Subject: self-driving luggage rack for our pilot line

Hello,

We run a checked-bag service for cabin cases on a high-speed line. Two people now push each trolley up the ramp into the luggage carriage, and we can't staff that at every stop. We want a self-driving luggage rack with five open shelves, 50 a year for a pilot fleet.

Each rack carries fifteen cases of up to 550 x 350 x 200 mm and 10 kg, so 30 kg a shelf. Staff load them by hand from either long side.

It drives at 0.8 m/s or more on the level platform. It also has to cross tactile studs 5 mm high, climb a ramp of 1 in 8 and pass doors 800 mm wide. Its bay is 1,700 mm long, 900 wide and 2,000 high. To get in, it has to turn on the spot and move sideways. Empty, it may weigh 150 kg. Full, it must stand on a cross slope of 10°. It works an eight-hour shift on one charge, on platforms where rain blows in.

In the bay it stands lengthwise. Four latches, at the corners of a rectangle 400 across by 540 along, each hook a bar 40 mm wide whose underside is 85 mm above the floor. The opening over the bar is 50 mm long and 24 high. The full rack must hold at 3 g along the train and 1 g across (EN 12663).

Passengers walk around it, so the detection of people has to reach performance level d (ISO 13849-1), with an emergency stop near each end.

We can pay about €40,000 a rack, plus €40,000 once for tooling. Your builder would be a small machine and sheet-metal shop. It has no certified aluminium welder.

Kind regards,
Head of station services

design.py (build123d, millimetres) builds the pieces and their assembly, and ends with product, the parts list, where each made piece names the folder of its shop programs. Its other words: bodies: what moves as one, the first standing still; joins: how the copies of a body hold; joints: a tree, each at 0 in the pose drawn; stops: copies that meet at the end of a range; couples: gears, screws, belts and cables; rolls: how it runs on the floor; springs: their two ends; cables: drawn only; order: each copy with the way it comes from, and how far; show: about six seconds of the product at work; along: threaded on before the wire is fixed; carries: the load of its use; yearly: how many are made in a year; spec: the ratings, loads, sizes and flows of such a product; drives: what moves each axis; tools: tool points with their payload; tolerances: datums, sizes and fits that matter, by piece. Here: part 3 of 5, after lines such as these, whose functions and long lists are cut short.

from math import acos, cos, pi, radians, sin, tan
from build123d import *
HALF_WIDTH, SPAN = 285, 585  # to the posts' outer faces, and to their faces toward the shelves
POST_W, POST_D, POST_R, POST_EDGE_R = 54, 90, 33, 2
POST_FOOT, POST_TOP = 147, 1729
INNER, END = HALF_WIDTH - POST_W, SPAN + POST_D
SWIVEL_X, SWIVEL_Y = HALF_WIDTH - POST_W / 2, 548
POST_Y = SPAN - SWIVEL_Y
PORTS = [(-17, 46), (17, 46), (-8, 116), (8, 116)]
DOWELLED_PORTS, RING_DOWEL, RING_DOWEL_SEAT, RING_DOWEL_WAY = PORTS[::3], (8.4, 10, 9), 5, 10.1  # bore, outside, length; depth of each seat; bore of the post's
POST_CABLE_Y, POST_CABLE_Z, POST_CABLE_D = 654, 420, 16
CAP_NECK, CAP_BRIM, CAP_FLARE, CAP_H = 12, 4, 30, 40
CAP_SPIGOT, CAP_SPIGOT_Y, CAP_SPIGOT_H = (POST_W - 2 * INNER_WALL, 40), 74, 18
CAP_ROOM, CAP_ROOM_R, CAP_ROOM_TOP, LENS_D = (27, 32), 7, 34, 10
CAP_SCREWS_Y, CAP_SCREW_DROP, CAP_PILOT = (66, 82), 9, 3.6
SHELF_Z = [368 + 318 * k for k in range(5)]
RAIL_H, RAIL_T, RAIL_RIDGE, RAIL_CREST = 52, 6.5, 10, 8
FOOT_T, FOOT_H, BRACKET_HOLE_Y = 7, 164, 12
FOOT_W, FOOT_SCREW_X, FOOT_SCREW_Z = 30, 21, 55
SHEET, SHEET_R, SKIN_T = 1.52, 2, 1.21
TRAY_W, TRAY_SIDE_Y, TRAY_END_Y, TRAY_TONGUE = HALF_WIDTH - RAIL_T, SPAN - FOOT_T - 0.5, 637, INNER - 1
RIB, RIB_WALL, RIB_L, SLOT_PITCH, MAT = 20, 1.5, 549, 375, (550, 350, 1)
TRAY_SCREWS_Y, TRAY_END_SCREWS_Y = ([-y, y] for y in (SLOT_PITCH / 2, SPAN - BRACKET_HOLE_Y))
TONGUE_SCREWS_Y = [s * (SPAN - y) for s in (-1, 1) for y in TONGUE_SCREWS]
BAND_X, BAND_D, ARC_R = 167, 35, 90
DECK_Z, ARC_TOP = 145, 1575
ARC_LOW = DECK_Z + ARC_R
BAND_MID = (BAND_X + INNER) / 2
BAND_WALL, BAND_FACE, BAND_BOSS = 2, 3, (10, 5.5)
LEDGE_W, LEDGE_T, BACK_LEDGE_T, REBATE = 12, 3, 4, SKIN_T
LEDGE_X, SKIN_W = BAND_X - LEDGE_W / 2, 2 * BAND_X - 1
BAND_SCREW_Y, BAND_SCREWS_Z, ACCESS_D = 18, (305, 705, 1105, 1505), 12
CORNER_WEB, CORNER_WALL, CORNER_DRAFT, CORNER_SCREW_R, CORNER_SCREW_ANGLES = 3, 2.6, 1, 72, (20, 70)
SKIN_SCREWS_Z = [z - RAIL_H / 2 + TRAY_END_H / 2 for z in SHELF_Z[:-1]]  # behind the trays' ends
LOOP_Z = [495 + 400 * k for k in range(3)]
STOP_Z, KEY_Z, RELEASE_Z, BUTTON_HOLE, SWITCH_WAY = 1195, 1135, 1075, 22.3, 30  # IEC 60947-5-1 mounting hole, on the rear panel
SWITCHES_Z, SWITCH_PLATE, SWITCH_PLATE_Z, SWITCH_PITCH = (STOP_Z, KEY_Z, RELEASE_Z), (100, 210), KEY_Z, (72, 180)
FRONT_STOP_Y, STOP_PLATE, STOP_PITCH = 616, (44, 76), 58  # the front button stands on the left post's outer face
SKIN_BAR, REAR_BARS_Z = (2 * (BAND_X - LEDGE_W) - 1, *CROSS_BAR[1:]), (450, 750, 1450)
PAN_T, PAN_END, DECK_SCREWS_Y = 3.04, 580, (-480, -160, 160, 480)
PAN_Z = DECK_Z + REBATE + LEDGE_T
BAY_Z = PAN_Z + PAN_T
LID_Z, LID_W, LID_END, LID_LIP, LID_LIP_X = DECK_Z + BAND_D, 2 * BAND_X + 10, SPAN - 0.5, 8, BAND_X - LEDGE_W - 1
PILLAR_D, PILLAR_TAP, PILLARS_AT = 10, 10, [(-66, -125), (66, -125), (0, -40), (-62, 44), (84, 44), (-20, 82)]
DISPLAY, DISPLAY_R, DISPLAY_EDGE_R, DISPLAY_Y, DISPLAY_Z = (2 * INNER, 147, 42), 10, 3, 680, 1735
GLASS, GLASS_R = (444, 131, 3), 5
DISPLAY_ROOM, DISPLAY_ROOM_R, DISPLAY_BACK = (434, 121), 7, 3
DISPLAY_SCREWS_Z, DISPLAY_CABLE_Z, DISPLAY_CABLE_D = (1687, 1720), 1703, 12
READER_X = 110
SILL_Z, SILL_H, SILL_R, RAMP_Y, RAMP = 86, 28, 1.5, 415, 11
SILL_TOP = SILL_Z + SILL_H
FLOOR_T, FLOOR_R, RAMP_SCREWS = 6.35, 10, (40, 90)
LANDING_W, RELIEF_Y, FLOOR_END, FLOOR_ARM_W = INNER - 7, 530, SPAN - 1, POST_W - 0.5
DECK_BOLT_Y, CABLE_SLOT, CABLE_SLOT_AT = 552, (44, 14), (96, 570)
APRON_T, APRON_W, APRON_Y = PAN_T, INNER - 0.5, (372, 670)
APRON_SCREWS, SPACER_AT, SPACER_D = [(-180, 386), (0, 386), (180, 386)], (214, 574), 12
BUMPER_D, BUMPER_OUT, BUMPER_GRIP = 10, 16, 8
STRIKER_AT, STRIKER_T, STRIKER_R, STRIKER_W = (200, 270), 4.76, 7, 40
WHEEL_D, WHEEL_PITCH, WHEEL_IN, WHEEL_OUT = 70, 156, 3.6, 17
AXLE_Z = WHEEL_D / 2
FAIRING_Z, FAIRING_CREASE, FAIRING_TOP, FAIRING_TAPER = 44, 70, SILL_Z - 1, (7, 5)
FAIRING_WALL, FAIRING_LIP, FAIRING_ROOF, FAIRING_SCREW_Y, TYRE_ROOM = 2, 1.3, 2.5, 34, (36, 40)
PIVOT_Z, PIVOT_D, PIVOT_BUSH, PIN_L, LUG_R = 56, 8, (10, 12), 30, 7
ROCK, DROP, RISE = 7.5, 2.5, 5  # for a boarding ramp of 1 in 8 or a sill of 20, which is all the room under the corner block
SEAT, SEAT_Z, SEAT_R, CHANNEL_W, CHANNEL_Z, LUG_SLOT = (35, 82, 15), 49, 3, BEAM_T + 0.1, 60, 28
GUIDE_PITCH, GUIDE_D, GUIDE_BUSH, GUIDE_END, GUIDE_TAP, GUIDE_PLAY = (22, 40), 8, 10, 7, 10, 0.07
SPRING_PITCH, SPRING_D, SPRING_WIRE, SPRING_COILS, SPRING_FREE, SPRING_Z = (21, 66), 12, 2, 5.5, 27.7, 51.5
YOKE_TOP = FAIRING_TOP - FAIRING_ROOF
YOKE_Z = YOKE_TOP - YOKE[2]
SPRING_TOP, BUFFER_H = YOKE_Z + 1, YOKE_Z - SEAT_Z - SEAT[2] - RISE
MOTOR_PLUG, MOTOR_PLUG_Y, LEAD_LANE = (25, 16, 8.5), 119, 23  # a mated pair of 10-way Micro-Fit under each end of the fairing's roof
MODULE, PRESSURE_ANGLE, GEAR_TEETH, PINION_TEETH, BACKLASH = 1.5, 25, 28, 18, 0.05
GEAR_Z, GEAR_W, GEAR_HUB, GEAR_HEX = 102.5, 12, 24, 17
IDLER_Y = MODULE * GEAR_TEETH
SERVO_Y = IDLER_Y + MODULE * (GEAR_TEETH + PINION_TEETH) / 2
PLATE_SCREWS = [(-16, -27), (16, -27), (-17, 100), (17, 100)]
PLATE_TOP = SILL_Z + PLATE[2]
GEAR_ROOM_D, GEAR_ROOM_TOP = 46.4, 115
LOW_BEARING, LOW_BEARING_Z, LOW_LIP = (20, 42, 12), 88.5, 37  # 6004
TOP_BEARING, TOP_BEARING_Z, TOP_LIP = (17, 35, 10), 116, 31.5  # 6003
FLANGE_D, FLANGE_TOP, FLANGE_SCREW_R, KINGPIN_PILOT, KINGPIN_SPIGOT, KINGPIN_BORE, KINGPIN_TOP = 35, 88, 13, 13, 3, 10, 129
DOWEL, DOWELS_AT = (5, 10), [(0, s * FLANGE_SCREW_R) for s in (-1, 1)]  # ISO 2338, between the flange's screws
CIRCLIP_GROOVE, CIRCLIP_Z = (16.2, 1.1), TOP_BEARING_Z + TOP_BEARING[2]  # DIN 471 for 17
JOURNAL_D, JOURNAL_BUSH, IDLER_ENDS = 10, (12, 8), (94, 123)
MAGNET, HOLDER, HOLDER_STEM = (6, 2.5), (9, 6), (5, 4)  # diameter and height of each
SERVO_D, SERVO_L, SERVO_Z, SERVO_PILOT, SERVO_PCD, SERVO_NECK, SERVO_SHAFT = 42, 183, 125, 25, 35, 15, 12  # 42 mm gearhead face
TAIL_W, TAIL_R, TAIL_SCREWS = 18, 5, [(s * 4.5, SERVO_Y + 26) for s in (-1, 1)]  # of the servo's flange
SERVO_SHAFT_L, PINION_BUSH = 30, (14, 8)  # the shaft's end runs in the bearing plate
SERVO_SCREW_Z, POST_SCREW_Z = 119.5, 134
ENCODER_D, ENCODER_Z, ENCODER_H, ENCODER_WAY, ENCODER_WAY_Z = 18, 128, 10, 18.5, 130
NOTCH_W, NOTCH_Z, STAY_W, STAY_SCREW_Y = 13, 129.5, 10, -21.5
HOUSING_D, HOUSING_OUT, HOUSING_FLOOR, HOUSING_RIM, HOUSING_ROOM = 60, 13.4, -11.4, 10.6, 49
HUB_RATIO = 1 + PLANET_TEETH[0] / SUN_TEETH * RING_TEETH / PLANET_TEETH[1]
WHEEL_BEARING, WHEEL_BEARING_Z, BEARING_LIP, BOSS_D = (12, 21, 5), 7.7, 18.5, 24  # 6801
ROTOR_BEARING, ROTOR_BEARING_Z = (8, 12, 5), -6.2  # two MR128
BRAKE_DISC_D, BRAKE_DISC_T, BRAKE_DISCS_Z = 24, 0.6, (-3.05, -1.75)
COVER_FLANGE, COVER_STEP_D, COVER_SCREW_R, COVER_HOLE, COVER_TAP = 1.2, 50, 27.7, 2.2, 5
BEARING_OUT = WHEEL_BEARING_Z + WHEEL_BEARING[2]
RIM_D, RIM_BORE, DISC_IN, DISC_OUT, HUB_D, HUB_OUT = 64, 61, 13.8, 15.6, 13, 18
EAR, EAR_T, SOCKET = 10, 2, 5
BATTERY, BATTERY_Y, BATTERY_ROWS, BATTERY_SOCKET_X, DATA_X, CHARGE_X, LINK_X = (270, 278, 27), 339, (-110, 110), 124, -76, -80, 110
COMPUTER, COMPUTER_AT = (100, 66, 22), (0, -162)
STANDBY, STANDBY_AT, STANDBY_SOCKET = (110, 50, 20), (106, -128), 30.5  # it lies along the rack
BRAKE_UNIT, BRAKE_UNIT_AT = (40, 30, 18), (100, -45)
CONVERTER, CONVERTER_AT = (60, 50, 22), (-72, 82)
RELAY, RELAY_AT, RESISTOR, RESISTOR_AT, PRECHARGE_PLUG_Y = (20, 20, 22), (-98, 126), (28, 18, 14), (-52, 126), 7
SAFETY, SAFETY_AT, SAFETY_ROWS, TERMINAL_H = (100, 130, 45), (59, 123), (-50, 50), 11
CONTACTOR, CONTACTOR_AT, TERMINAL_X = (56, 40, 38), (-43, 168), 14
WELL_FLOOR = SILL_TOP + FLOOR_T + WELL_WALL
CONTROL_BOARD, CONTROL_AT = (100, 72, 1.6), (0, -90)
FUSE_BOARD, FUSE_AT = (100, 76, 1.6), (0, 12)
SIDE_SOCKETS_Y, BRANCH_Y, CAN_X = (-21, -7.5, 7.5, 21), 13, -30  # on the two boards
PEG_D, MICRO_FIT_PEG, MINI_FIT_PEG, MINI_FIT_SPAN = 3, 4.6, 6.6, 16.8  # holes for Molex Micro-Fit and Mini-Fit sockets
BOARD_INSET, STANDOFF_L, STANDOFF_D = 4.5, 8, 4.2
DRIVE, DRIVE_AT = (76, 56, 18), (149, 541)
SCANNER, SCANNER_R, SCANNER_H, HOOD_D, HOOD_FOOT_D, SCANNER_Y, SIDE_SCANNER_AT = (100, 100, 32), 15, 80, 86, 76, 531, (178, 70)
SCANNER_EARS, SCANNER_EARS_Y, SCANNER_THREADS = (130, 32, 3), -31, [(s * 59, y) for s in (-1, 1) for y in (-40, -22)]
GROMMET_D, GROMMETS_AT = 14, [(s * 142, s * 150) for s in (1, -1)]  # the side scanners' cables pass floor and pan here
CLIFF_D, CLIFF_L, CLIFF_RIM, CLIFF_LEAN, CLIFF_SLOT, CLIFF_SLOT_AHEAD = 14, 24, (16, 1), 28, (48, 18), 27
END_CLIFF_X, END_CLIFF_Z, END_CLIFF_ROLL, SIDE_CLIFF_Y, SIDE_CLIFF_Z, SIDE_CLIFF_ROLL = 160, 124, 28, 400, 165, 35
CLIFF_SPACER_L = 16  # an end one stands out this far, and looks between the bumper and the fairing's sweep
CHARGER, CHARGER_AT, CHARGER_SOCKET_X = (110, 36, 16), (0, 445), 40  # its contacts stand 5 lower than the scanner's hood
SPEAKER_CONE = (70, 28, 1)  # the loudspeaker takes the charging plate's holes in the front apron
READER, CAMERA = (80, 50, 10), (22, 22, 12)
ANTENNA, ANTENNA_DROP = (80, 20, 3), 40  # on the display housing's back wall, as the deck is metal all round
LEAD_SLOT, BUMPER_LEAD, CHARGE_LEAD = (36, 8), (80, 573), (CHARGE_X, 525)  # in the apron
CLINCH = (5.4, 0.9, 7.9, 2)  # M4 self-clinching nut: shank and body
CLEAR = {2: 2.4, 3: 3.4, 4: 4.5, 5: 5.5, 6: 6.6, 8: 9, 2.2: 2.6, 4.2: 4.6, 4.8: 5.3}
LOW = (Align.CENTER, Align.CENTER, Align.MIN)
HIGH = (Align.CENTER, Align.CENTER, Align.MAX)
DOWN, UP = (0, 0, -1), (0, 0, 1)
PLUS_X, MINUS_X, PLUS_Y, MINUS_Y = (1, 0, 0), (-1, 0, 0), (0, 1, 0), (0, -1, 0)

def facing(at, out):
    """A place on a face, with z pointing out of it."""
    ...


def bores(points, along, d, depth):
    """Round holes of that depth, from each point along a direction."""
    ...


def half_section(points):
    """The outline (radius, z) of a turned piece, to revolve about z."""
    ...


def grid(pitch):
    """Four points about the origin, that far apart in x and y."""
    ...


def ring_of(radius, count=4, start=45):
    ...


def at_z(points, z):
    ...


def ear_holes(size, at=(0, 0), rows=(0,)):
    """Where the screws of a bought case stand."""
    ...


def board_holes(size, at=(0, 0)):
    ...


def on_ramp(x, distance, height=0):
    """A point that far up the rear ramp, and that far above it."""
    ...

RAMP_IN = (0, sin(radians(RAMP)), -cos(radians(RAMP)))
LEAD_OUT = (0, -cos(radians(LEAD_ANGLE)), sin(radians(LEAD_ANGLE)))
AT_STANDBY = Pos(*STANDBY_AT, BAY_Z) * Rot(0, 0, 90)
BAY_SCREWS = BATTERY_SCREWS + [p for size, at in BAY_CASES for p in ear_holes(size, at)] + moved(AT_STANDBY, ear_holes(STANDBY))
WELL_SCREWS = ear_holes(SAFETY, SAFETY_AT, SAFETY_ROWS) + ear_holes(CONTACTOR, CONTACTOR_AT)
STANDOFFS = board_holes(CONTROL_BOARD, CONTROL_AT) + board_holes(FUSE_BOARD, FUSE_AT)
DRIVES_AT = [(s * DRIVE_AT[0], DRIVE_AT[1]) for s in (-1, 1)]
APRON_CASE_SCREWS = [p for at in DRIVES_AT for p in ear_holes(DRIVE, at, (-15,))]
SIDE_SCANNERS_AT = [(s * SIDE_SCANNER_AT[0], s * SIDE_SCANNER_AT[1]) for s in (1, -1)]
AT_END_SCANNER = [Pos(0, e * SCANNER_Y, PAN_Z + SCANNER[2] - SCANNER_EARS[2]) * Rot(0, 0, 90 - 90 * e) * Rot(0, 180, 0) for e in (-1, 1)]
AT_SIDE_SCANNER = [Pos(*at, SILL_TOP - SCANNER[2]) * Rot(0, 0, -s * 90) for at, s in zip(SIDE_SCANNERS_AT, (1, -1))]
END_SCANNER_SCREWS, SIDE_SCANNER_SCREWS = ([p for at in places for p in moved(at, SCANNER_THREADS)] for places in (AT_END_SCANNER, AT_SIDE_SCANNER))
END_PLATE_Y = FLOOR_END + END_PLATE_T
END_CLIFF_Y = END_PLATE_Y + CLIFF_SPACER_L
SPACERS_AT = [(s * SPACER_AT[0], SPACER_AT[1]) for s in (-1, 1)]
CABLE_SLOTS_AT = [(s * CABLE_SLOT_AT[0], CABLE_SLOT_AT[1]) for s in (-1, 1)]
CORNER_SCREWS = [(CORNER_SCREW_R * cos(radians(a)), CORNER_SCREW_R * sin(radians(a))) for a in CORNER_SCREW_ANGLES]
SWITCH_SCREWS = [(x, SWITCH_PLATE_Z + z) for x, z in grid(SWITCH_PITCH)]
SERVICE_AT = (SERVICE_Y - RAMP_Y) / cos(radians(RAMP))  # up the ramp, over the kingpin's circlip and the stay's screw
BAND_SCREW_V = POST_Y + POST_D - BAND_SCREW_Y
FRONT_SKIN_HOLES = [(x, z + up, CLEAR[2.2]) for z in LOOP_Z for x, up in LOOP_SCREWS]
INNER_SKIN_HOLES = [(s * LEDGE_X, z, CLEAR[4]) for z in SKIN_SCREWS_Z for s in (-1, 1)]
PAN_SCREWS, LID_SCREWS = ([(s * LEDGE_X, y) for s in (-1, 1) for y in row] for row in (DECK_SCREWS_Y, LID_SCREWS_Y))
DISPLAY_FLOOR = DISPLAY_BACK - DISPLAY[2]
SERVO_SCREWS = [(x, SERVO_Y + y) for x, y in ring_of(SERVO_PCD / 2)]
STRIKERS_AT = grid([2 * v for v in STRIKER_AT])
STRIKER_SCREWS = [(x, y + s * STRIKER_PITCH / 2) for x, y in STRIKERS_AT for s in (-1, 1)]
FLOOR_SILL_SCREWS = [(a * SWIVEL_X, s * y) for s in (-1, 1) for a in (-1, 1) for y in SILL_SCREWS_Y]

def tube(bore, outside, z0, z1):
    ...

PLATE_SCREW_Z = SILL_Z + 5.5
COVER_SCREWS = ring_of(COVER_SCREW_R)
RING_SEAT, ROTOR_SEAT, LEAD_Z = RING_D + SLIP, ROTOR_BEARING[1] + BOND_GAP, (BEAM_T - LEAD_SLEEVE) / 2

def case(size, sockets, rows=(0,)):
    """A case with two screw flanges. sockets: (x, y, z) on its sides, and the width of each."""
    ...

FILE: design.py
def make_battery():
    """Toward the rack's middle, an outlet at each side, of which the left is used, and the data socket; toward its end, the charge sockets."""
    y = BATTERY[1] / 2
    inner = [(s * BATTERY_SOCKET_X, -y, 5, 18) for s in (-1, 1)] + [(DATA_X, -y, 18, 10)]
    return case(BATTERY, inner + [(CHARGE_X, y, 12, 14)] + [(s * LINK_X, y, 5, 14) for s in (-1, 1)], BATTERY_ROWS)


def make_computer():
    return case(COMPUTER, [(x, y, 15, 24) for x, y in grid((COMPUTER[0], 38))])


def make_safety_controller():
    """Its plugs stand on top, along both sides and the front."""
    with BuildPart() as part:
        add(case(SAFETY, [], SAFETY_ROWS))
        with Locations(*[(s * (SAFETY[0] / 2 - 2 * SOCKET), 0, SAFETY[2]) for s in (-1, 1)]):
            Box(2 * SOCKET, SAFETY[1] - 2 * SOCKET, TERMINAL_H, align=LOW)
        with Locations((0, 2 * SOCKET - SAFETY[1] / 2, SAFETY[2])):
            Box(SAFETY[0] / 2, 2 * SOCKET, TERMINAL_H, align=LOW)
    return part.part


def make_standby_pack():
    return case(STANDBY, [(STANDBY_SOCKET, STANDBY[1] / 2, 11, 10)])


def make_brake_controller():
    return case(BRAKE_UNIT, [(-BRAKE_UNIT[0] / 2, s * 9, 11, 8) for s in (-1, 1)])


def make_precharge_relay():
    return case(RELAY, [(0, RELAY[1] / 2, 18, 10), *[(RELAY[0] / 2, s * PRECHARGE_PLUG_Y, 18, 4) for s in (-1, 1)]])


def make_precharge_resistor():
    return case(RESISTOR, [(s * RESISTOR[0] / 2, -PRECHARGE_PLUG_Y, 10, 4) for s in (-1, 1)])


def make_contactor():
    """On top, its two covered studs, and between them the plug of coil and mirror contact."""
    with BuildPart() as part:
        add(case(CONTACTOR, []))
        with Locations(*[(s * TERMINAL_X, 0, CONTACTOR[2]) for s in (-1, 1)]):
            Box(TERMINAL_X, CONTACTOR[1] - 2 * SOCKET, TERMINAL_H, align=LOW)
        with Locations((0, 0, CONTACTOR[2])):
            Box(8, 10, SOCKET, align=LOW)
    return part.part


def make_converter():
    return case(CONVERTER, [(-4, CONVERTER[1] / 2, 18, 14), (-22, -CONVERTER[1] / 2, 5, 14)])


def make_wheel_drive():
    return case(DRIVE, [(s * DRIVE[0] / 2, 8, 11, 36) for s in (-1, 1)], (-15,))


SCANNER_PLUG_Z = 8


def make_scanner():
    """Looks along +y through its hood. The flanges are its maker's bracket, and its plug lies in a recess."""
    hood = [(0, SCANNER[2]), (HOOD_FOOT_D / 2, SCANNER[2]), (HOOD_D / 2, SCANNER_H - 10), (HOOD_D / 2, SCANNER_H - 3), (HOOD_D / 2 - 3, SCANNER_H), (0, SCANNER_H)]
    with BuildPart() as part:
        with BuildSketch():
            RectangleRounded(*SCANNER[:2], SCANNER_R)
        extrude(amount=SCANNER[2])
        with Locations((0, SCANNER_EARS_Y, SCANNER[2])):
            Box(*SCANNER_EARS, align=HIGH)
        revolve(half_section(hood), Axis.Z)
        add(bores(at_z(SCANNER_THREADS, SCANNER[2]), DOWN, CLEAR[4], SCANNER_EARS[2]), mode=Mode.SUBTRACT)
        add(bores([(-SCANNER[0] / 2, SCANNER_EARS_Y, SCANNER_PLUG_Z)], PLUS_X, 12, SOCKET), mode=Mode.SUBTRACT)
    return part.part


def make_cliff_sensor():
    """Aimed with a gauge and set in silicone. z = 0 is the face under its rim, and its lens leans toward +x."""
    lean = radians(CLIFF_LEAN)
    with BuildPart() as part:
        Cylinder((CLIFF_D - 0.2) / 2, CLIFF_L, align=HIGH)
        Cylinder(CLIFF_RIM[0] / 2, CLIFF_RIM[1], align=LOW)
        add(bores([(0, 0, -CLIFF_RIM[1])], (sin(lean), 0, cos(lean)), 4, 3.5))
    return part.part


def make_cliff_spacer():
    """Between an end plate and the rim of its cliff sensor."""
    return tube(CLIFF_D, CLIFF_RIM[0], 0, CLIFF_SPACER_L)


def make_charging_plate():
    with BuildPart() as part:
        add(case(CHARGER, [(CHARGER_SOCKET_X, CHARGER[1] / 2, 5, 10)]))
        with Locations((-27, 0, CHARGER[2]), (27, 0, CHARGER[2])):
            Box(40, 28, 2, align=LOW)
    return part.part


def make_loudspeaker():
    """Its cone looks at the floor."""
    with BuildPart() as part:
        add(case(CHARGER, [(CHARGER_SOCKET_X, CHARGER[1] / 2, 5, 10)]))
        with BuildSketch(Plane.XY.offset(CHARGER[2])):
            SlotOverall(*SPEAKER_CONE[:2])
        extrude(amount=-SPEAKER_CONE[2], mode=Mode.SUBTRACT)
    return part.part


def make_bumper():
    """Pushed over the apron's edge, which is y = 0; z = 0 is the apron's top."""
    with BuildPart() as part:
        with BuildSketch(Plane.YZ):
            with Locations(((BUMPER_OUT - BUMPER_GRIP) / 2, 2 - BUMPER_D / 2)):
                SlotOverall(BUMPER_OUT + BUMPER_GRIP, BUMPER_D)
            Rectangle(BUMPER_GRIP, APRON_T, align=Align.MAX, mode=Mode.SUBTRACT)
        extrude(amount=APRON_W, both=True)
    return part.part


def make_camera():
    """The lens points along z."""
    with BuildPart() as part:
        Box(*CAMERA, align=HIGH)
        Cylinder(LENS_D / 2, CAP_H - CAP_ROOM_TOP + 1, align=LOW)
        fillet(part.edges().sort_by(Axis.Z)[-1], 1)
    return part.part


def make_screen():
    with BuildPart() as part:
        with BuildSketch():
            RectangleRounded(DISPLAY_ROOM[0] - 4, DISPLAY_ROOM[1] - 3, DISPLAY_ROOM_R)
        extrude(amount=-8)
        with Locations((-READER_X, 0, -8)):
            Box(*READER, align=HIGH)
    return part.part


def make_tag_reader():
    with BuildPart() as part:
        Box(*READER, align=LOW)
    return part.part


def make_antenna():
    with BuildPart() as part:
        Box(*ANTENNA, align=LOW)
    return part.part


BARREL_L = 14


def make_stop_button():
    """z = 0 is the panel's face."""
    with BuildPart() as part:
        revolve(half_section([(0, -BARREL_L), (11, -BARREL_L), (11, 0), (15, 0), (15, 8), (9, 8), (9, 14), (20, 14), (20, 21), (14, 26), (0, 27)]), Axis.Z)
    return part.part


def make_key_switch():
    with BuildPart() as part:
        revolve(half_section([(0, -BARREL_L), (11, -BARREL_L), (11, 0), (15, 0), (15, 5), (10, 9), (0, 9)]), Axis.Z)
        with Locations((0, 0, 9)):
            Box(2, 8, 3, align=HIGH, mode=Mode.SUBTRACT)
    return part.part


def make_release_button():
    """Its collar guards it against a knock."""
    with BuildPart() as part:
        revolve(half_section([(0, -BARREL_L), (11, -BARREL_L), (11, 0), (15, 0), (15, 11), (12, 11), (12, 8), (0, 8)]), Axis.Z)
    return part.part


def make_contact_block():
    """Screws on the barrel from behind; z = 0 is the panel's back."""
    with BuildPart() as part:
        revolve(half_section([(0, -24), (14, -24), (14, 0), (11, 0), (11, -BARREL_L), (0, -BARREL_L)]), Axis.Z)
    return part.part


# ---------------------------------------------------------------- boards


def board(size, pegs):
    with BuildPart() as part:
        with BuildSketch():
            RectangleRounded(*size[:2], 2)
            with Locations(*board_holes(size)):
                Circle(1.6, mode=Mode.SUBTRACT)
            with Locations(*pegs):
                Circle(PEG_D / 2, mode=Mode.SUBTRACT)
        extrude(amount=size[2])
    return part.part


def make_control_board():
    x, y = (v / 2 - MICRO_FIT_PEG for v in CONTROL_BOARD[:2])
    return board(CONTROL_BOARD, [(s * x, along) for s in (-1, 1) for along in SIDE_SOCKETS_Y] + [(CAN_X, y)])


def make_fuse_board():
    branches = [p for s in (-1, 1) for p in grid((FUSE_BOARD[0] - 2 * MINI_FIT_PEG, 2 * BRANCH_Y + s * MINI_FIT_SPAN))]
    y = FUSE_BOARD[1] / 2 - MICRO_FIT_PEG
    return board(FUSE_BOARD, branches + [(CAN_X, -y), (-CAN_X, -y), (CAN_X, y)])


# ---------------------------------------------------------------- standard parts

HEADS = {  # diameter, height, key
    "ISO4762": {4: (7, 4, 3), 5: (8.5, 5, 4), 8: (13, 8, 6)},
    "ISO7380": {3: (5.7, 1.65, 2), 4: (7.6, 2.2, 2.5), 5: (9.5, 2.75, 3), 6: (10.5, 3.3, 4), 8: (14, 4.4, 5)},
    "ISO10642": {3: (6.72, 1.86, 2), 4: (8.96, 2.48, 2.5), 5: (11.2, 3.1, 3), 6: (13.44, 3.72, 4)},
    "ISO7045": {2: (4, 1.6, 1.5)},
    "TAPPING": {2.2: (4.2, 1.8, 1.5), 4.2: (8, 3.5, 3), 4.8: (9.1, 4, 3.5)},
}
SCREWS = {  # every metric screw goes in with medium thread locker
    "Cover screw": "ISO7045 M2x5", "Axle screw": "ISO10642 M5x12", "Yoke screw": "ISO10642 M5x12", "Fairing screw": "ISO10642 M3x8",
    "Servo screw": "ISO4762 M4x12", "Flange screw": "ISO4762 M4x20", "Post screw": "ISO4762 M8x40", "Plate screw": "ISO4762 M5x20", "Cap screw": "TAPPING 4.2x16",
    "Band screw": "TAPPING 4.8x13", "Skin screw": "ISO7380 M4x12", "Loop screw": "TAPPING 2.2x13", "Display screw": "TAPPING 4.8x25",
    "Sill screw": "ISO10642 M6x25", "Ramp screw": "ISO10642 M6x16", "Striker screw": "ISO7380 M8x12", "Deck screw": "TAPPING 4.8x16",
    "Pan screw": "ISO7380 M3x6", "Lid screw": "ISO7380 M4x6", "Bay screw": "ISO7380 M4x8", "Board screw": "ISO7380 M3x6",
    "Tray screw": "TAPPING 4.2x13", "Bracket screw": "ISO10642 M6x16", "Case screw": "ISO7380 M4x8", "Charger screw": "ISO7380 M4x8",
    "Apron screw": "ISO7380 M5x10", "Spacer screw": "ISO7380 M5x35", "Speaker screw": "ISO7380 M4x8",
    "Switch screw": "ISO7380 M4x10", "Pillar screw": "ISO7380 M4x10", "Drop screw": "ISO7380 M5x8", "Stay screw": "ISO7380 M3x6",
    "Tongue screw": "ISO10642 M4x12", "Tray end screw": "ISO7380 M4x6", "Scanner screw": "ISO7380 M4x10", "Well screw": "ISO7380 M4x10", "Stop plate screw": "TAPPING 4.2x9.5",
}


def make_screw(name):
    kind, size = SCREWS[name].split()
    d, length = map(float, size.lstrip("M").split("x"))
    head, k, key = HEADS[kind][d]
    r, top = head / 2, 0 if kind == "ISO10642" else k
    point = (d / 10, 0.8 * d) if kind == "TAPPING" else (0.4 * d, 0.1 * d)
    rim = {"ISO4762": [(d / 2, 0), (r, 0), (r, 0.9 * k), (0.9 * r, k)], "ISO10642": [(d / 2, -k), (r, 0)]}.get(kind, [(d / 2, 0), (r, 0), (r, 0.3 * k), (0.8 * r, 0.75 * k), (0.55 * r, k)])
    with BuildPart() as part:
        revolve(half_section([(0, -length), (point[0], -length), (d / 2, point[1] - length), *rim, (0, top)]), Axis.Z)
        with BuildSketch(Plane.XY.offset(top)):
            RegularPolygon(key / 2, 6, major_radius=False)
        extrude(amount=-0.6 * k, mode=Mode.SUBTRACT)
    return part.part


def make_clinch_nut():
    with BuildPart() as part:
        add([tube(4, CLINCH[0], -CLINCH[1], 0), tube(4, CLINCH[2], 0, CLINCH[3])])
    return part.part


def make_inner_ring(bearing):
    bore, outside, width = bearing
    return tube(bore, bore + 0.32 * (outside - bore), 0, width)


def make_outer_ring(bearing):
    """With its balls and seals, which stand back from the faces."""
    bore, outside, width = bearing
    seal, land, r = bore / 2 + 0.16 * (outside - bore) + 0.05, outside / 2 - 0.13 * (outside - bore), outside / 2
    with BuildPart() as part:
        revolve(half_section([(seal, 0.3), (land, 0.3), (land, 0), (r, 0), (r, width), (land, width), (land, width - 0.3), (seal, width - 0.3)]), Axis.Z)
    return part.part


def pin(d, length):
    with BuildPart() as part:
        Cylinder(d / 2, length, align=LOW)
        chamfer(part.edges().filter_by(GeomType.CIRCLE), d / 10)
    return part.part


def make_magnet():
    with BuildPart() as part:
        Cylinder(MAGNET[0] / 2, MAGNET[1], align=LOW)
    return part.part


# ---------------------------------------------------------------- where each copy stands

HERE, ABOUT, OVER = Location(), Rot(0, 0, 180), Rot(180, 0, 0)
ENDS = {"front": ABOUT, "rear": HERE}
CORNERS = {"front right": (1, -1), "front left": (-1, -1), "rear right": (1, 1), "rear left": (-1, 1)}
AT_END = list(ENDS.values())
AT_CORNER = [Pos(sx * SWIVEL_X, sy * SWIVEL_Y, 0) * (HERE if sy > 0 else ABOUT) for sx, sy in CORNERS.values()]
HANDS = [sx * sy for sx, sy in CORNERS.values()]
AT_HUB = [c * Plane((0, s * WHEEL_PITCH / 2, AXLE_Z), (0, s * LEAD_OUT[1], LEAD_OUT[2]), PLUS_X).location for c in AT_CORNER for s in (1, -1)]
AT_SHELF = [Pos(0, 0, z) for z in SHELF_Z]
AT_DISPLAY = Plane((0, -DISPLAY_Y, DISPLAY_Z), PLUS_X, MINUS_Y).location
AT_BRACKET = [turn * flip * Pos(HALF_WIDTH, SPAN, 0) for turn, flip in ((HERE, OVER), (ABOUT, HERE), (HERE, HERE), (ABOUT, OVER))]
AT_FRONT_STOP = Plane((-HALF_WIDTH, -FRONT_STOP_Y, STOP_Z), MINUS_Y, MINUS_X).location
TRAY_Z = SHEET - RAIL_H / 2
BOARD_Z = PAN_Z + STANDOFF_L
BACK_Y = -DISPLAY_Y + DISPLAY[2]
PINION_TURN = Rot(0, 0, 180 / PINION_TEETH)


def each(frames, *places):
    return [frame * place for frame in frames for place in places]


def heads(points, out):
    return [facing(p, out) for p in points]


def from_inside(x, ys):
    """Screws that point out of a shelf, on its right and then on its left."""
    return [facing((s * x, y, 0), (-s, 0, 0)) for s in (1, -1) for y in ys]


def handed(places):
    """Places at the four corners; places(hand) gives those of one."""
    return [c * place for c, hand in zip(AT_CORNER, HANDS) for place in places(hand)]


def aimed(at, out, aside, roll):
    """A cliff sensor in a wall: its lens leans down, and is rolled toward one side."""
    return Plane(at, Vector(DOWN) * cos(radians(roll)) + Vector(aside) * sin(radians(roll)), out).location


def of_hand(hand, place=HERE):
    return [c * place for c, h in zip(AT_CORNER, HANDS) if h == hand]


def band_corners(hand):
    turns = (HERE, Rot(-90, 0, 0)) if hand > 0 else (ABOUT * Rot(90, 0, 0), Rot(0, 180, 0))
    return [Pos(-hand * SWIVEL_X, POST_Y, z) * turn for z, turn in zip((ARC_TOP, ARC_LOW), turns)]


def band_screws(hand):
    straight = [(-hand * (POST_W / 2 + BAND_WALL), BAND_SCREW_V, z) for z in BAND_SCREWS_Z]
    arcs = [(-hand * (POST_W / 2 + CORNER_WEB), POST_Y + y, z) for y, rise in CORNER_SCREWS for z in (ARC_LOW - rise, ARC_TOP + rise)]
    return heads(straight + arcs, (-hand, 0, 0))


BARS_Z = [sorted({z for _, z, _ in FRONT_SKIN_HOLES}), sorted({z for _, z in SWITCH_SCREWS} | set(REAR_BARS_Z))]
WHEEL_BEARINGS = each(AT_HUB, Pos(0, 0, -BEARING_OUT), Pos(0, 0, WHEEL_BEARING_Z))
PLACES = {
    # Hub motors and wheels
    **dict.fromkeys(("Motor housing", "Motor cover", "Stator", "Magnet ring", "Rotor hub", "Brake body", "Sun", "Ring gear", "Carrier", "Axle"), AT_HUB),
    "Brake disc": each(AT_HUB, *[Pos(0, 0, z) for z in BRAKE_DISCS_Z]),
    "Lead sleeve": each(AT_HUB, facing((0, 0, LEAD_Z), PLUS_X)),
    "Hall board": each(AT_HUB, Pos(0, 0, HOUSING_FLOOR)),
    **dict.fromkeys(("Wheel bearing inner", "Wheel bearing outer"), WHEEL_BEARINGS),
    **dict.fromkeys(("Rotor bearing inner", "Rotor bearing outer"), each(AT_HUB, Pos(0, 0, ROTOR_BEARING_Z))),
    "Cover screw": each(AT_HUB, *heads(at_z(COVER_SCREWS, HOUSING_RIM + COVER_FLANGE), UP)),
    **dict.fromkeys(("Wheel disc", "Tyre"), each(AT_HUB, HERE, OVER)),
    "Axle screw": each(AT_HUB, Pos(0, 0, HUB_OUT), OVER * Pos(0, 0, HUB_OUT)),
    # Bogies
    **dict.fromkeys(("Beam", "Spring seat", "Yoke", "Kingpin", "Cable bush", "Fairing", "Steering gear", "Bearing plate", "Servo flange"), AT_CORNER),
    "Rocker bush": each(AT_CORNER, *[facing((s * (CHANNEL_W / 2 + 0.2), 0, PIVOT_Z), (s, 0, 0)) for s in (1, -1)]),
    "Rocker pin": each(AT_CORNER, facing((-PIN_L / 2, 0, PIVOT_Z), PLUS_X)),
    "Guide bush": each(AT_CORNER, *[Pos(x, y, SEAT_Z) for x, y in grid(GUIDE_PITCH)]),
    "Guide post": each(AT_CORNER, *[Pos(x, y, 0) for x, y in grid(GUIDE_PITCH)]),
    "Drop screw": each(AT_CORNER, *heads(at_z(grid(GUIDE_PITCH), SEAT_Z - DROP), DOWN)),
    "Spring": each(AT_CORNER, *[Pos(x, y, SPRING_Z) for x, y in grid(SPRING_PITCH)]),
    "Buffer": each(AT_CORNER, *heads([(s * GUIDE_PITCH[0] / 2, 0, SEAT_Z + SEAT[2]) for s in (-1, 1)], DOWN)),
    "Yoke screw": each(AT_CORNER, *heads(at_z(ring_of(FLANGE_SCREW_R), YOKE_Z), DOWN)),
    "Yoke dowel": each(AT_CORNER, *heads(at_z(DOWELS_AT, YOKE_TOP - DOWEL[1] / 2), UP)),
    "Motor plug": each(AT_CORNER, *[Pos(0, s * MOTOR_PLUG_Y, YOKE_TOP) for s in (1, -1)]),
    "Fairing screw": each(AT_CORNER, *heads([(0, s * FAIRING_SCREW_Y, FAIRING_TOP) for s in (-1, 1)], UP)),
    # Steering
    "Corner block A": of_hand(1), "Corner block B": of_hand(-1),
    **dict.fromkeys(("Lower bearing inner", "Lower bearing outer"), each(AT_CORNER, Pos(0, 0, LOW_BEARING_Z))),
    **dict.fromkeys(("Upper bearing inner", "Upper bearing outer"), each(AT_CORNER, Pos(0, 0, TOP_BEARING_Z))),
    "Circlip": each(AT_CORNER, Pos(0, 0, CIRCLIP_Z)),
    **dict.fromkeys(("Slip ring case", "Slip ring stub"), each(AT_CORNER, Pos(0, 0, KINGPIN_TOP))),
    "Slip ring stay": each(AT_CORNER, Pos(0, 0, NOTCH_Z)),
    "Stay screw": each(AT_CORNER, Pos(0, STAY_SCREW_Y, NOTCH_Z + SHEET)),
    "Idler": each(AT_CORNER, Pos(0, IDLER_Y, 0) * Rot(0, 0, 180 / GEAR_TEETH)),
    "Idler bush": each(AT_CORNER, Pos(0, IDLER_Y, PLATE_TOP - JOURNAL_BUSH[1]), Pos(0, IDLER_Y, GEAR_ROOM_TOP)),
    "Pinion bush": each(AT_CORNER, Pos(0, SERVO_Y, PLATE_TOP - PINION_BUSH[1])),
    "Magnet holder": each(AT_CORNER, Pos(0, IDLER_Y, IDLER_ENDS[1])),
    "Encoder magnet": each(AT_CORNER, Pos(0, IDLER_Y, IDLER_ENDS[1] + HOLDER[1] - MAGNET[1])),
    "Swivel encoder": each(AT_CORNER, Pos(0, IDLER_Y, ENCODER_Z)),
    "Pinion": each(AT_CORNER, Pos(0, SERVO_Y, 0) * PINION_TURN),
    "Servo case": each(AT_CORNER, Pos(0, SERVO_Y, SERVO_Z)),
    "Servo shaft": each(AT_CORNER, Pos(0, SERVO_Y, SERVO_Z) * PINION_TURN),
    "Servo screw": each(AT_CORNER, *heads(at_z(SERVO_SCREWS, SERVO_SCREW_Z), DOWN)),
    "Flange screw": each(AT_CORNER, *heads(at_z(TAIL_SCREWS, GEAR_ROOM_TOP), DOWN)),
    "Plate screw": each(AT_CORNER, *heads(at_z(PLATE_SCREWS, PLATE_SCREW_Z), DOWN)),
    # Posts and end panels
    **{f"Post {name}": [c] for name, c in zip(CORNERS, AT_CORNER)},
    "Post screw": each(AT_CORNER, *heads(at_z(PORTS, POST_SCREW_Z), DOWN)),
    "Post dowel": handed(lambda h: [Pos(h * x, y, POST_FOOT - RING_DOWEL_SEAT) for x, y in DOWELLED_PORTS]),
    "Cap A": of_hand(1, Pos(0, 0, POST_TOP)), "Cap B": of_hand(-1, Pos(0, 0, POST_TOP)),
    "Camera": each(AT_CORNER, Pos(0, CAP_SPIGOT_Y, POST_TOP + CAP_ROOM_TOP)),
    "Cap screw": handed(lambda h: heads([(-h * POST_W / 2, y, POST_TOP - CAP_SCREW_DROP) for y in CAP_SCREWS_Y], (-h, 0, 0))),
    "Band A": each(AT_END, Pos(0, END, 0)), "Band B": each(AT_END, Pos(0, END, 0)),
    "Band corner": handed(band_corners),
    "Band screw": handed(band_screws),
    "Cable sleeve": handed(lambda h: [facing((h * (BAND_X - SWIVEL_X), POST_CABLE_Y - SWIVEL_Y, POST_CABLE_Z), (h, 0, 0))]),
    "Cross bar": each(AT_END, *[Pos(0, END - BAND_D + REBATE + BACK_LEDGE_T, z) for z in SKIN_SCREWS_Z]),
    "Front skin": [ABOUT * Pos(0, SPAN, 0)], "Rear skin": [Pos(0, SPAN, 0)], "Inner skin": each(AT_END, Pos(0, SPAN, 0)),
    "Skin screw": each(AT_END, *heads([(x, END - BAND_D, z) for x, z, _ in INNER_SKIN_HOLES], MINUS_Y)),
    "Skin bar": [turn * Pos(0, END - SKIN_T - SKIN_BAR[1], z) for turn, heights in zip(AT_END, BARS_Z) for z in heights],
    "Low loop": [Plane((0, -END, z), PLUS_X, MINUS_Y).location for z in LOOP_Z[:2]],
    "High loop": [Plane((0, -END, LOOP_Z[2]), PLUS_X, MINUS_Y).location],
    "Loop screw": heads([(x, SKIN_T + SKIN_BAR[1] - END, z) for x, z, _ in FRONT_SKIN_HOLES], PLUS_Y),
    "Switch plate": [Plane((0, END, SWITCH_PLATE_Z), MINUS_X, PLUS_Y).location],
    "Switch screw": heads([(x, END + PAN_T, z) for x, z in SWITCH_SCREWS], PLUS_Y),
    "Stop plate": [AT_FRONT_STOP],
    "Stop plate screw": [AT_FRONT_STOP * Pos(0, s * STOP_PITCH / 2, SHEET) for s in (-1, 1)],
    "Stop button": [AT_FRONT_STOP * Pos(0, 0, SHEET), facing((0, END + PAN_T, STOP_Z), PLUS_Y)],
    "Key switch": heads([(0, END + PAN_T, KEY_Z)], PLUS_Y),
    "Release button": heads([(0, END + PAN_T, RELEASE_Z)], PLUS_Y),
    "Contact block": [AT_FRONT_STOP, *heads([(0, END, z) for z in SWITCHES_Z], PLUS_Y)],
    # Display
    "Display housing": [AT_DISPLAY],
    **dict.fromkeys(("Display glass", "Screen"), [AT_DISPLAY * Pos(0, 0, -GLASS[2])]),
    "Tag reader": [AT_DISPLAY * Pos(READER_X, 0, DISPLAY_FLOOR)],
    "Antenna": [AT_DISPLAY * Pos(0, -ANTENNA_DROP, DISPLAY_FLOOR)],
    "Display screw": [facing((s * DISPLAY_ROOM[0] / 2, BAND_SCREW_Y - END, z), (-s, 0, 0)) for s in (1, -1) for z in DISPLAY_SCREWS_Z],
    "Display sleeve": [facing((s * DISPLAY_ROOM[0] / 2, -POST_CABLE_Y, DISPLAY_CABLE_Z), (s, 0, 0)) for s in (1, -1)],
    # Base
    "Sill": [Pos(s * SWIVEL_X, 0, SILL_Z + SILL_H / 2) for s in (1, -1)],
    "Floor": [HERE],
    "Sill screw": heads(at_z(FLOOR_SILL_SCREWS, SILL_TOP + FLOOR_T), UP),
    "Ramp screw": each(AT_END, *heads([on_ramp(s * SWIVEL_X, d, FLOOR_T) for s in (-1, 1) for d in RAMP_SCREWS], -Vector(RAMP_IN))),

    "Service plug": each(AT_END, *heads([on_ramp(s * SWIVEL_X, SERVICE_AT, FLOOR_T) for s in (-1, 1)], -Vector(RAMP_IN))),
    "Striker": [Pos(*p, SILL_TOP) * Rot(0, 0, 90) for p in STRIKERS_AT],
    "Striker screw": heads(at_z(STRIKER_SCREWS, SILL_TOP - STRIKER_T), DOWN),
    "Apron": each(AT_END, Pos(0, 0, SILL_TOP - APRON_T)),
    "Apron nut": each(AT_END, *heads(at_z(APRON_CASE_SCREWS, SILL_TOP - APRON_T), DOWN)),
    "Apron liner": each(AT_END, *[Plane((*p, SILL_TOP - APRON_T), PLUS_Y, DOWN).location for p in (BUMPER_LEAD, CHARGE_LEAD)]),
    "Apron spacer": each(AT_END, *[Pos(*p, SILL_TOP) for p in SPACERS_AT]),
    "Apron screw": each(AT_END, *heads(at_z(APRON_SCREWS, SILL_TOP - APRON_T), DOWN)),
    "Spacer screw": each(AT_END, *heads(at_z(SPACERS_AT, SILL_TOP - APRON_T), DOWN)),
    "End plate": each(AT_END, Plane((0, END_PLATE_Y, SILL_TOP), PLUS_X, MINUS_Y).location, Plane((0, FLOOR_END, SILL_TOP), MINUS_X, PLUS_Y).location),
    "Bumper": each(AT_END, Pos(0, APRON_Y[1], SILL_TOP)),
    "Wheel drive": each(AT_END, *[Pos(*p, SILL_TOP) for p in DRIVES_AT]),
    "Scanner": AT_END_SCANNER + AT_SIDE_SCANNER,
    "Scanner screw": heads(at_z(END_SCANNER_SCREWS, PAN_Z - SCANNER_EARS[2]) + at_z(SIDE_SCANNER_SCREWS, SILL_TOP - SCANNER_EARS[2]), DOWN),
    "Cliff sensor": each(AT_END, *[aimed((s * END_CLIFF_X, END_CLIFF_Y, END_CLIFF_Z), PLUS_Y, (s, 0, 0), END_CLIFF_ROLL) for s in (1, -1)])
    + each((HERE, ABOUT), *[aimed((INNER, e * SIDE_CLIFF_Y, SIDE_CLIFF_Z), PLUS_X, (0, e, 0), SIDE_CLIFF_ROLL) for e in (1, -1)]),
    "Cliff spacer": each(AT_END, *heads([(s * END_CLIFF_X, END_PLATE_Y, END_CLIFF_Z) for s in (1, -1)], PLUS_Y)),
    "Case screw": each(AT_END, *heads(at_z(APRON_CASE_SCREWS, SILL_TOP + EAR_T), UP)),
    "Charging plate": [Pos(*CHARGER_AT, SILL_TOP - APRON_T) * Rot(0, 180, 0)],
    "Charger screw": heads(at_z(ear_holes(CHARGER, CHARGER_AT), SILL_TOP - APRON_T - EAR_T), DOWN),
    "Charger nut": heads(at_z(ear_holes(CHARGER, CHARGER_AT), SILL_TOP), UP),
    # Deck
    "Deck edge": each((HERE, ABOUT), Pos(0, 0, DECK_Z) * Rot(-90, 0, 0)),
    "Deck pan": [Pos(0, 0, PAN_Z)],
    "Deck lid": [Pos(0, 0, LID_Z)],
    "Lid gasket": [Pos(s * LEDGE_X, 0, LID_Z - REBATE) for s in (1, -1)],
    "Grommet": heads(at_z(GROMMETS_AT, BAY_Z), UP) + heads(at_z(GROMMETS_AT, SILL_TOP), DOWN)
    + each((HERE, ABOUT), *heads([(BAND_X, e * SIDE_CLIFF_Y, SIDE_CLIFF_Z) for e in (1, -1)], MINUS_X)),
    "Scanner dome": [Pos(*p, DECK_Z) for p in SIDE_SCANNERS_AT],
    "Scanner nut": heads(at_z(END_SCANNER_SCREWS, BAY_Z), UP),
    "Well": [HERE],
    "Well screw": heads(at_z(WELL_SCREWS, WELL_FLOOR + EAR_T), UP),
    "Deck liner": each(AT_END, *[Pos(*p, BAY_Z) for p in CABLE_SLOTS_AT]),
    "Pan screw": heads(at_z(PAN_SCREWS, DECK_Z + REBATE), DOWN),
    "Lid screw": heads(at_z(LID_SCREWS, LID_Z + SKIN_T), UP),
    "Deck screw": each(AT_END, *heads([(s * BAND_MID, DECK_BOLT_Y, DECK_Z - FLOOR_T) for s in (-1, 1)], DOWN)),
    "Battery": each(AT_END, Pos(0, BATTERY_Y, BAY_Z)),
    "Computer": [Pos(*COMPUTER_AT, BAY_Z)],
    "Safety controller": [Pos(*SAFETY_AT, WELL_FLOOR)],
    "Standby pack": [AT_STANDBY],
    "Brake controller": [Pos(*BRAKE_UNIT_AT, BAY_Z)],
    "Precharge relay": [Pos(*RELAY_AT, BAY_Z)],
    "Precharge resistor": [Pos(*RESISTOR_AT, BAY_Z)],
    "Converter": [Pos(*CONVERTER_AT, BAY_Z)],
    "Contactor": [Pos(*CONTACTOR_AT, WELL_FLOOR)],
    "Bay screw": heads(at_z(BAY_SCREWS, BAY_Z + EAR_T), UP),
    "Lid pillar": [Pos(*p, BAY_Z) for p in PILLARS_AT],
    "Pillar screw": heads(at_z(PILLARS_AT, PAN_Z), DOWN),
    "Bay nut": heads(at_z(BAY_SCREWS, PAN_Z), DOWN),
    "Standoff": [Pos(*p, PAN_Z) for p in STANDOFFS],
    "Control board": [Pos(*CONTROL_AT, BOARD_Z)],
    "Fuse board": [Pos(*FUSE_AT, BOARD_Z)],
    "Board screw": heads(at_z(STANDOFFS, BOARD_Z + CONTROL_BOARD[2]), UP),
    # Shelves
    "Tray": each(AT_SHELF[:-1], Pos(0, 0, -RAIL_H / 2)), "Top tray": each(AT_SHELF[-1:], Pos(0, 0, -RAIL_H / 2)),
    "Shelf rail": each(AT_SHELF, Pos(HALF_WIDTH, 0, 0), ABOUT * Pos(HALF_WIDTH, 0, 0)),
    "Bracket": each(AT_SHELF, *AT_BRACKET),
    "Shelf rib": each(AT_SHELF, *[Pos(0, (k - 1.5) * SLOT_PITCH, TRAY_Z + RIB / 2) for k in range(4)]),
    "Shelf mat": each(AT_SHELF, *[Pos(0, k * SLOT_PITCH, TRAY_Z) for k in (-1, 0, 1)]),
    "Tongue screw": each(AT_SHELF, *from_inside(TRAY_W, TONGUE_SCREWS_Y)),
    "Tray screw": each(AT_SHELF, *from_inside(TRAY_W - SHEET, TRAY_SCREWS_Y)),
    "Tray end screw": each(AT_SHELF, *from_inside(TRAY_W - SHEET, TRAY_END_SCREWS_Y)),
    "Bracket screw": each(each(AT_SHELF, *AT_BRACKET), *heads([(-FOOT_SCREW_X, -FOOT_T, s * FOOT_SCREW_Z) for s in (-1, 1)], MINUS_Y)),
}
CHARGER_SET, SPEAKER_SET = ("Charging plate", "Charger screw", "Charger nut"), ("Loudspeaker", "Speaker screw", "Speaker nut")
PLACES.update({front: each([ABOUT], *PLACES[rear]) for front, rear in zip(SPEAKER_SET, CHARGER_SET)})


def placed(name, piece):
    return [place * piece for place in PLACES[name]]


def copies(name, k=0, among=1):
    """The names of a piece's copies; with among, those of the k-th of that many like assemblies."""
    count = len(PLACES[name]) // among
    return [f"{name}-{k * count + n + 1}" for n in range(count)]


def picker(k, among):
    return lambda *names: [copy for name in names for copy in copies(name, k, among)]


def of_corner(name, k):
    """The handed copy at the k-th corner."""
    return f"{name} {'A' if HANDS[k] > 0 else 'B'}-{k // 2 + 1}"


def joined(how, pieces_in):
    return [[piece, into, how] for into, pieces in pieces_in.items() for piece in pieces]


def point(frame, *at):
    return [round(v, 3) for v in (frame * Pos(*at)).position]


def heading(frame, way):
    return [round(b - a) for a, b in zip(point(frame, 0, 0, 0), point(frame, *way))]


WHEELS = [f"{corner} {place}" for corner in CORNERS for place in ("outer", "inner")]
ALL = picker(0, 1)

# ---------------------------------------------------------------- bodies, joints and drives

bodies, joints, stops, couples, springs, drives, joins = {"frame": []}, [], [], [], [], [], []

for k, (name, frame) in enumerate(zip(CORNERS, AT_CORNER)):
    own = picker(k, 4)
    one = lambda piece: own(piece)[0]
    swivel, seat, rocker, idler, pinion = (f"{name} {part}" for part in ("swivel", "suspension", "rocker", "idler", "pinion"))
    bodies[swivel] = own("Kingpin", "Yoke", "Yoke screw", "Yoke dowel", "Motor plug", "Cable bush", "Guide post", "Drop screw", "Fairing", "Fairing screw", "Steering gear", "Circlip", "Slip ring case", "Lower bearing inner", "Upper bearing inner")
    bodies[seat] = own("Spring seat", "Guide bush", "Buffer", "Rocker bush", "Spring")
    bodies[rocker] = own("Beam", "Rocker pin", "Lead sleeve", "Motor housing", "Motor cover", "Cover screw", "Stator", "Brake body", "Ring gear", "Hall board", "Wheel bearing outer")
    bodies[idler], bodies[pinion] = own("Idler", "Magnet holder", "Encoder magnet"), own("Pinion", "Servo shaft")
    joints += [
        {"name": swivel, "type": "hinge", "on": "frame", "moves": swivel, "at": point(frame, 0, 0, GEAR_Z), "axis": UP, "range": [-180, 180]},
        {"name": seat, "type": "slide", "on": swivel, "moves": seat, "at": point(frame, 0, 0, PIVOT_Z), "axis": UP, "range": [-DROP, RISE]},
        {"name": rocker, "type": "hinge", "on": seat, "moves": rocker, "at": point(frame, 0, 0, PIVOT_Z), "axis": PLUS_X, "range": [-ROCK, ROCK], "holds_by": "load"},
        {"name": idler, "type": "hinge", "on": "frame", "moves": idler, "at": point(frame, 0, IDLER_Y, GEAR_Z), "axis": UP},
        {"name": pinion, "type": "hinge", "on": "frame", "moves": pinion, "at": point(frame, 0, SERVO_Y, GEAR_Z), "axis": UP},
    ]
    stops += [{"joint": seat, "at": -DROP, "between": [one("Guide bush"), one("Drop screw")]}, {"joint": seat, "at": RISE, "between": [one("Buffer"), one("Yoke")]}]
    stops += [{"joint": rocker, "at": a, "between": [one("Beam"), one("Spring seat")]} for a in (-ROCK, ROCK)]
    couples += [
        {"follows": idler, "drive": swivel, "ratio": -1, "between": [one("Idler"), one("Steering gear")]},
        {"follows": pinion, "drive": idler, "ratio": -GEAR_TEETH / PINION_TEETH, "between": [one("Pinion"), one("Idler")]},
    ]
    springs += [{"copy": copy, "from": [seat, point(frame, x, y, SPRING_Z)], "to": [swivel, point(frame, x, y, SPRING_TOP)]} for copy, (x, y) in zip(own("Spring"), grid(SPRING_PITCH))]
    # 40 N m rated and 50 peak at the gearhead, x 28/18 x 0.88; at a standstill the full rack's scrub takes 44 at a friction of 0.8,
    # and 53 at the low corners on the ramp; the peak turns it up to a friction of 1.2
    drives.append({"joint": swivel, "by": own("Servo case", "Servo shaft"), "rated": 54, "peak": 68, "speed": 65, "brake": True})
    block = of_corner("Corner block", k)
    joins += joined("press", {
        one("Yoke"): own("Guide post"),
        one("Spring seat"): own("Guide bush", "Rocker bush"),
        one("Beam"): own("Rocker pin"),
        one("Kingpin"): own("Lower bearing inner", "Upper bearing inner", "Yoke dowel"),
        one("Bearing plate"): own("Lower bearing outer", "Pinion bush") + own("Idler bush")[:1],
        block: own("Upper bearing outer", "Post dowel") + own("Idler bush")[1:],
    })
    joins += joined("glue", {  # pinion, gear and motor housings are set with retaining compound; slip ring, encoder and camera with silicone
        one("Spring seat"): own("Buffer"),
        one("Idler"): own("Magnet holder"),
        one("Magnet holder"): own("Encoder magnet"),
        one("Fairing"): own("Motor plug"),
        one("Pinion"): own("Servo shaft"),
        one("Yoke"): own("Cable bush"),
        one("Beam"): own("Motor housing", "Lead sleeve"),
        one("Kingpin"): own("Steering gear", "Slip ring case"),
        one("Slip ring stay"): own("Slip ring stub"),
        block: own("Swivel encoder"),
        of_corner("Cap", k): own("Camera"),
        of_corner("Band", k): own("Cable sleeve"),
    })

for k, (name, frame) in enumerate(zip(WHEELS, AT_HUB)):
    own = picker(k, 8)
    one = lambda piece: own(piece)[0]
    wheel, rotor, rocker = f"{name} wheel", f"{name} rotor", f"{list(CORNERS)[k // 2]} rocker"
    bodies[wheel] = own("Axle", "Carrier", "Wheel disc", "Tyre", "Axle screw", "Wheel bearing inner", "Rotor bearing inner")
    bodies[rotor] = own("Rotor hub", "Magnet ring", "Sun", "Brake disc", "Rotor bearing outer")
    joints += [{"name": body, "type": "hinge", "on": rocker, "moves": body, "at": point(frame, 0, 0, 0), "axis": MINUS_X} for body in (wheel, rotor)]
    couples.append({"follows": rotor, "drive": wheel, "ratio": round(HUB_RATIO, 2), "between": own("Sun", "Carrier"), "unit": True})
    # 0.19 N m rated and 0.5 peak at the motor, x 14 x 0.9; its 3500 rpm are 0.91 m/s, and sideways it creeps at 0.3
    # the full rack, 286 kg, starts up 1 in 8 with 2.15 N m a wheel; there the brakes hold 960 N against 350
    drives.append({"joint": wheel, "by": own("Stator", "Magnet ring"), "rated": 2.39, "peak": 6.3, "speed": 1495, "brake": True})
    inner, outer = own("Wheel bearing inner"), own("Wheel bearing outer")
    joins += joined("press", {
        one("Motor housing"): outer[:1],
        one("Motor cover"): outer[1:],
        one("Axle"): inner[:1],
        one("Carrier"): inner[1:],
        one("Rotor hub"): own("Sun"),
    })
    joins += joined("glue", {
        one("Motor housing"): own("Stator", "Hall board", "Brake body"),
        one("Rotor hub"): own("Magnet ring", "Rotor bearing outer"),
        one("Axle"): own("Rotor bearing inner"),
    })
    joins += [[tyre, disc, "overmould"] for tyre, disc in zip(own("Tyre"), own("Wheel disc"))]

TRAYS, SKINS = ALL("Tray", "Top tray"), ALL("Front skin", "Rear skin")
SKIN_BARS = [ALL("Skin bar")[:len(BARS_Z[0])], ALL("Skin bar")[len(BARS_Z[0]):]]
END_CLIFFS, SIDE_CLIFFS = ([copies("Cliff sensor", k, 4) for k in pair] for pair in ((0, 1), (2, 3)))
PAN_GROMMETS, FLOOR_GROMMETS, *EDGE_GROMMETS = (copies("Grommet", k, 4) for k in range(4))
for k, tray_copy in enumerate(TRAYS):  # structural adhesive keeps the undersides free of heads
    joins += [[piece, tray_copy, "glue"] for piece in picker(k, 5)("Shelf rib", "Shelf mat")]
    joins += [[bracket, rail, "glue"] for side, rail in enumerate(copies("Shelf rail", k, 5)) for bracket in copies("Bracket", k, 5)[side::2]]
for k, skin_copy in enumerate(SKINS):
    own = picker(k, 2)
    joins += [[skin_copy, piece, "glue"] for piece in own("Band A", "Band B", "Band corner")]
    joins += [[piece, skin_copy, "glue"] for piece in SKIN_BARS[k]]
    joins += [[piece, *own("Apron"), "press"] for piece in own("Apron nut") + ALL(("Speaker nut", "Charger nut")[k])]
    joins += [[piece, *own("Apron"), "glue"] for piece in own("Apron liner")]
    joins += [[piece, "Floor-1", "glue"] for piece in own("End plate")] + [[*own("Bumper", "Apron"), "glue"]]
    joins += [[piece, plate, "glue"] for pieces in (END_CLIFFS[k], own("Cliff spacer")) for piece, plate in zip(pieces, own("End plate"))]
    joins += joined("glue", {own("Deck edge")[0]: SIDE_CLIFFS[k] + own("Scanner dome")}) + joined("press", {own("Deck edge")[0]: EDGE_GROMMETS[k]})
# the glass sits on foam tape, and is cut free to reach the screen and the reader
joins += joined("glue", {"Display housing-1": ALL("Display glass", "Tag reader", "Antenna", "Display sleeve"), "Display glass-1": ALL("Screen"), "Deck pan-1": ALL("Deck liner")})
joins += [[gasket, edge, "glue"] for gasket, edge in zip(ALL("Lid gasket"), ALL("Deck edge"))]
joins += joined("press", {"Deck pan-1": ALL("Standoff", "Bay nut", "Scanner nut") + PAN_GROMMETS, "Floor-1": ALL("Service plug") + FLOOR_GROMMETS})

# ---------------------------------------------------------------- cables


def route(d, *corners):
    """A cable along straight runs, with bends of a little over three diameters. A corner is (x, y, z), and may add its own radius and body."""
    at = [Vector(*c[:3]) for c in corners]
    ways = [(b - a).normalized() for a, b in zip(at, at[1:])]
    body = lambda c: c[4] if len(c) > 4 else "frame"
    through = [(body(corners[0]), at[0], ways[0])]
    for c, p, before, after in zip(corners[1:], at[1:], ways, ways[1:]):
        reach = (c[3] if len(c) > 3 and c[3] else 3.1 * d) * tan(radians(before.get_angle(after)) / 2)
        through += [(body(c), p - before * reach, before), (body(c), p + after * reach, after)]
    through.append((body(corners[-1]), at[-1], ways[-1]))
    return {"d": d, "finish": "black rubber", "through": [[b, [round(v, 2) for v in p], [round(v, 4) for v in w]] for b, p, w in through]}


# (x, z) of each lane beside the batteries; cables cross the bay just under the lid
LANES = {
    "servo": (141, 168), "camera": (145.5, 167), "display": (149.5, 167), "stop": (153.5, 167), "switch": (157, 167), "side cliff": (160.5, 166.5),
    "guard": (139.5, 174), "drive": (146, 174), "end cliff": (152, 173), "link": (162, 171.5),
}
BAR_Z, PLUG_Z, CASE_Z, OVER_Z, STUD_Z = BAY_Z + 5, BOARD_Z + 6, BAY_Z + 15, LID_Z - 3.5, WELL_FLOOR + CONTACTOR[2] + 5
HOLLOW_Y, RISER_Y, SERVO_TOP, DRIVE_Z, NOTCH_CABLE_Z = END - BAND_SCREW_Y, CABLE_SLOT_AT[1], SERVO_Z + SERVO_L + SOCKET, SILL_TOP + 11, NOTCH_Z + 6
DRIVE_IN, DRIVE_OUT = (DRIVE_AT[0] + s * (DRIVE[0] / 2 + SOCKET) for s in (-1, 1))


def on_computer(s, y):
    """The last two points of a way to a socket (x, y, z) on its right or left side."""
    return [(s * (COMPUTER[0] / 2 + x), COMPUTER_AT[1] + y, z) for x, z in ((25, OVER_Z), (SOCKET, CASE_Z))]


def on_safety(s, y):
    return [(SAFETY_AT[0] + s * (SAFETY[0] / 2 - SOCKET), SAFETY_AT[1] + y, OVER_Z)]


def on_control(s, k):
    return (s * CONTROL_BOARD[0] / 2, CONTROL_AT[1] + SIDE_SOCKETS_Y[k], PLUG_Z)


def along_deck(s, e, lane, to):
    """From a lane, coming from end e, up under the lid and across to a socket."""
    (x, z), y = LANES[lane], to[0][1]
    return [(s * x, y + e * 45, z), (s * min(x, LID_LIP_X - 3), y, OVER_Z), *to]


def down_panel(s, e, lane, z):
    """From height z in an end panel, round its lower arc and into a lane."""
    x, level = LANES[lane]
    return [(s * x, e * HOLLOW_Y, z), (s * x, e * HOLLOW_Y, level, ARC_LOW - level)]


def up_slot(s, e, lane, start):
    """From (x, y, z) over an apron, through the landing and the pan, and into a lane."""
    (x, y, z), (out, level) = start, LANES[lane]
    return [(s * x, e * y, z), (s * x, e * y, level), (s * out, e * y, level)]


def down_post(s, e, y, z):
    """Out of a post through the band."""
    return [(s * (SWIVEL_X + 2), e * y, z), (s * (BAND_X - 3), e * y, z)]
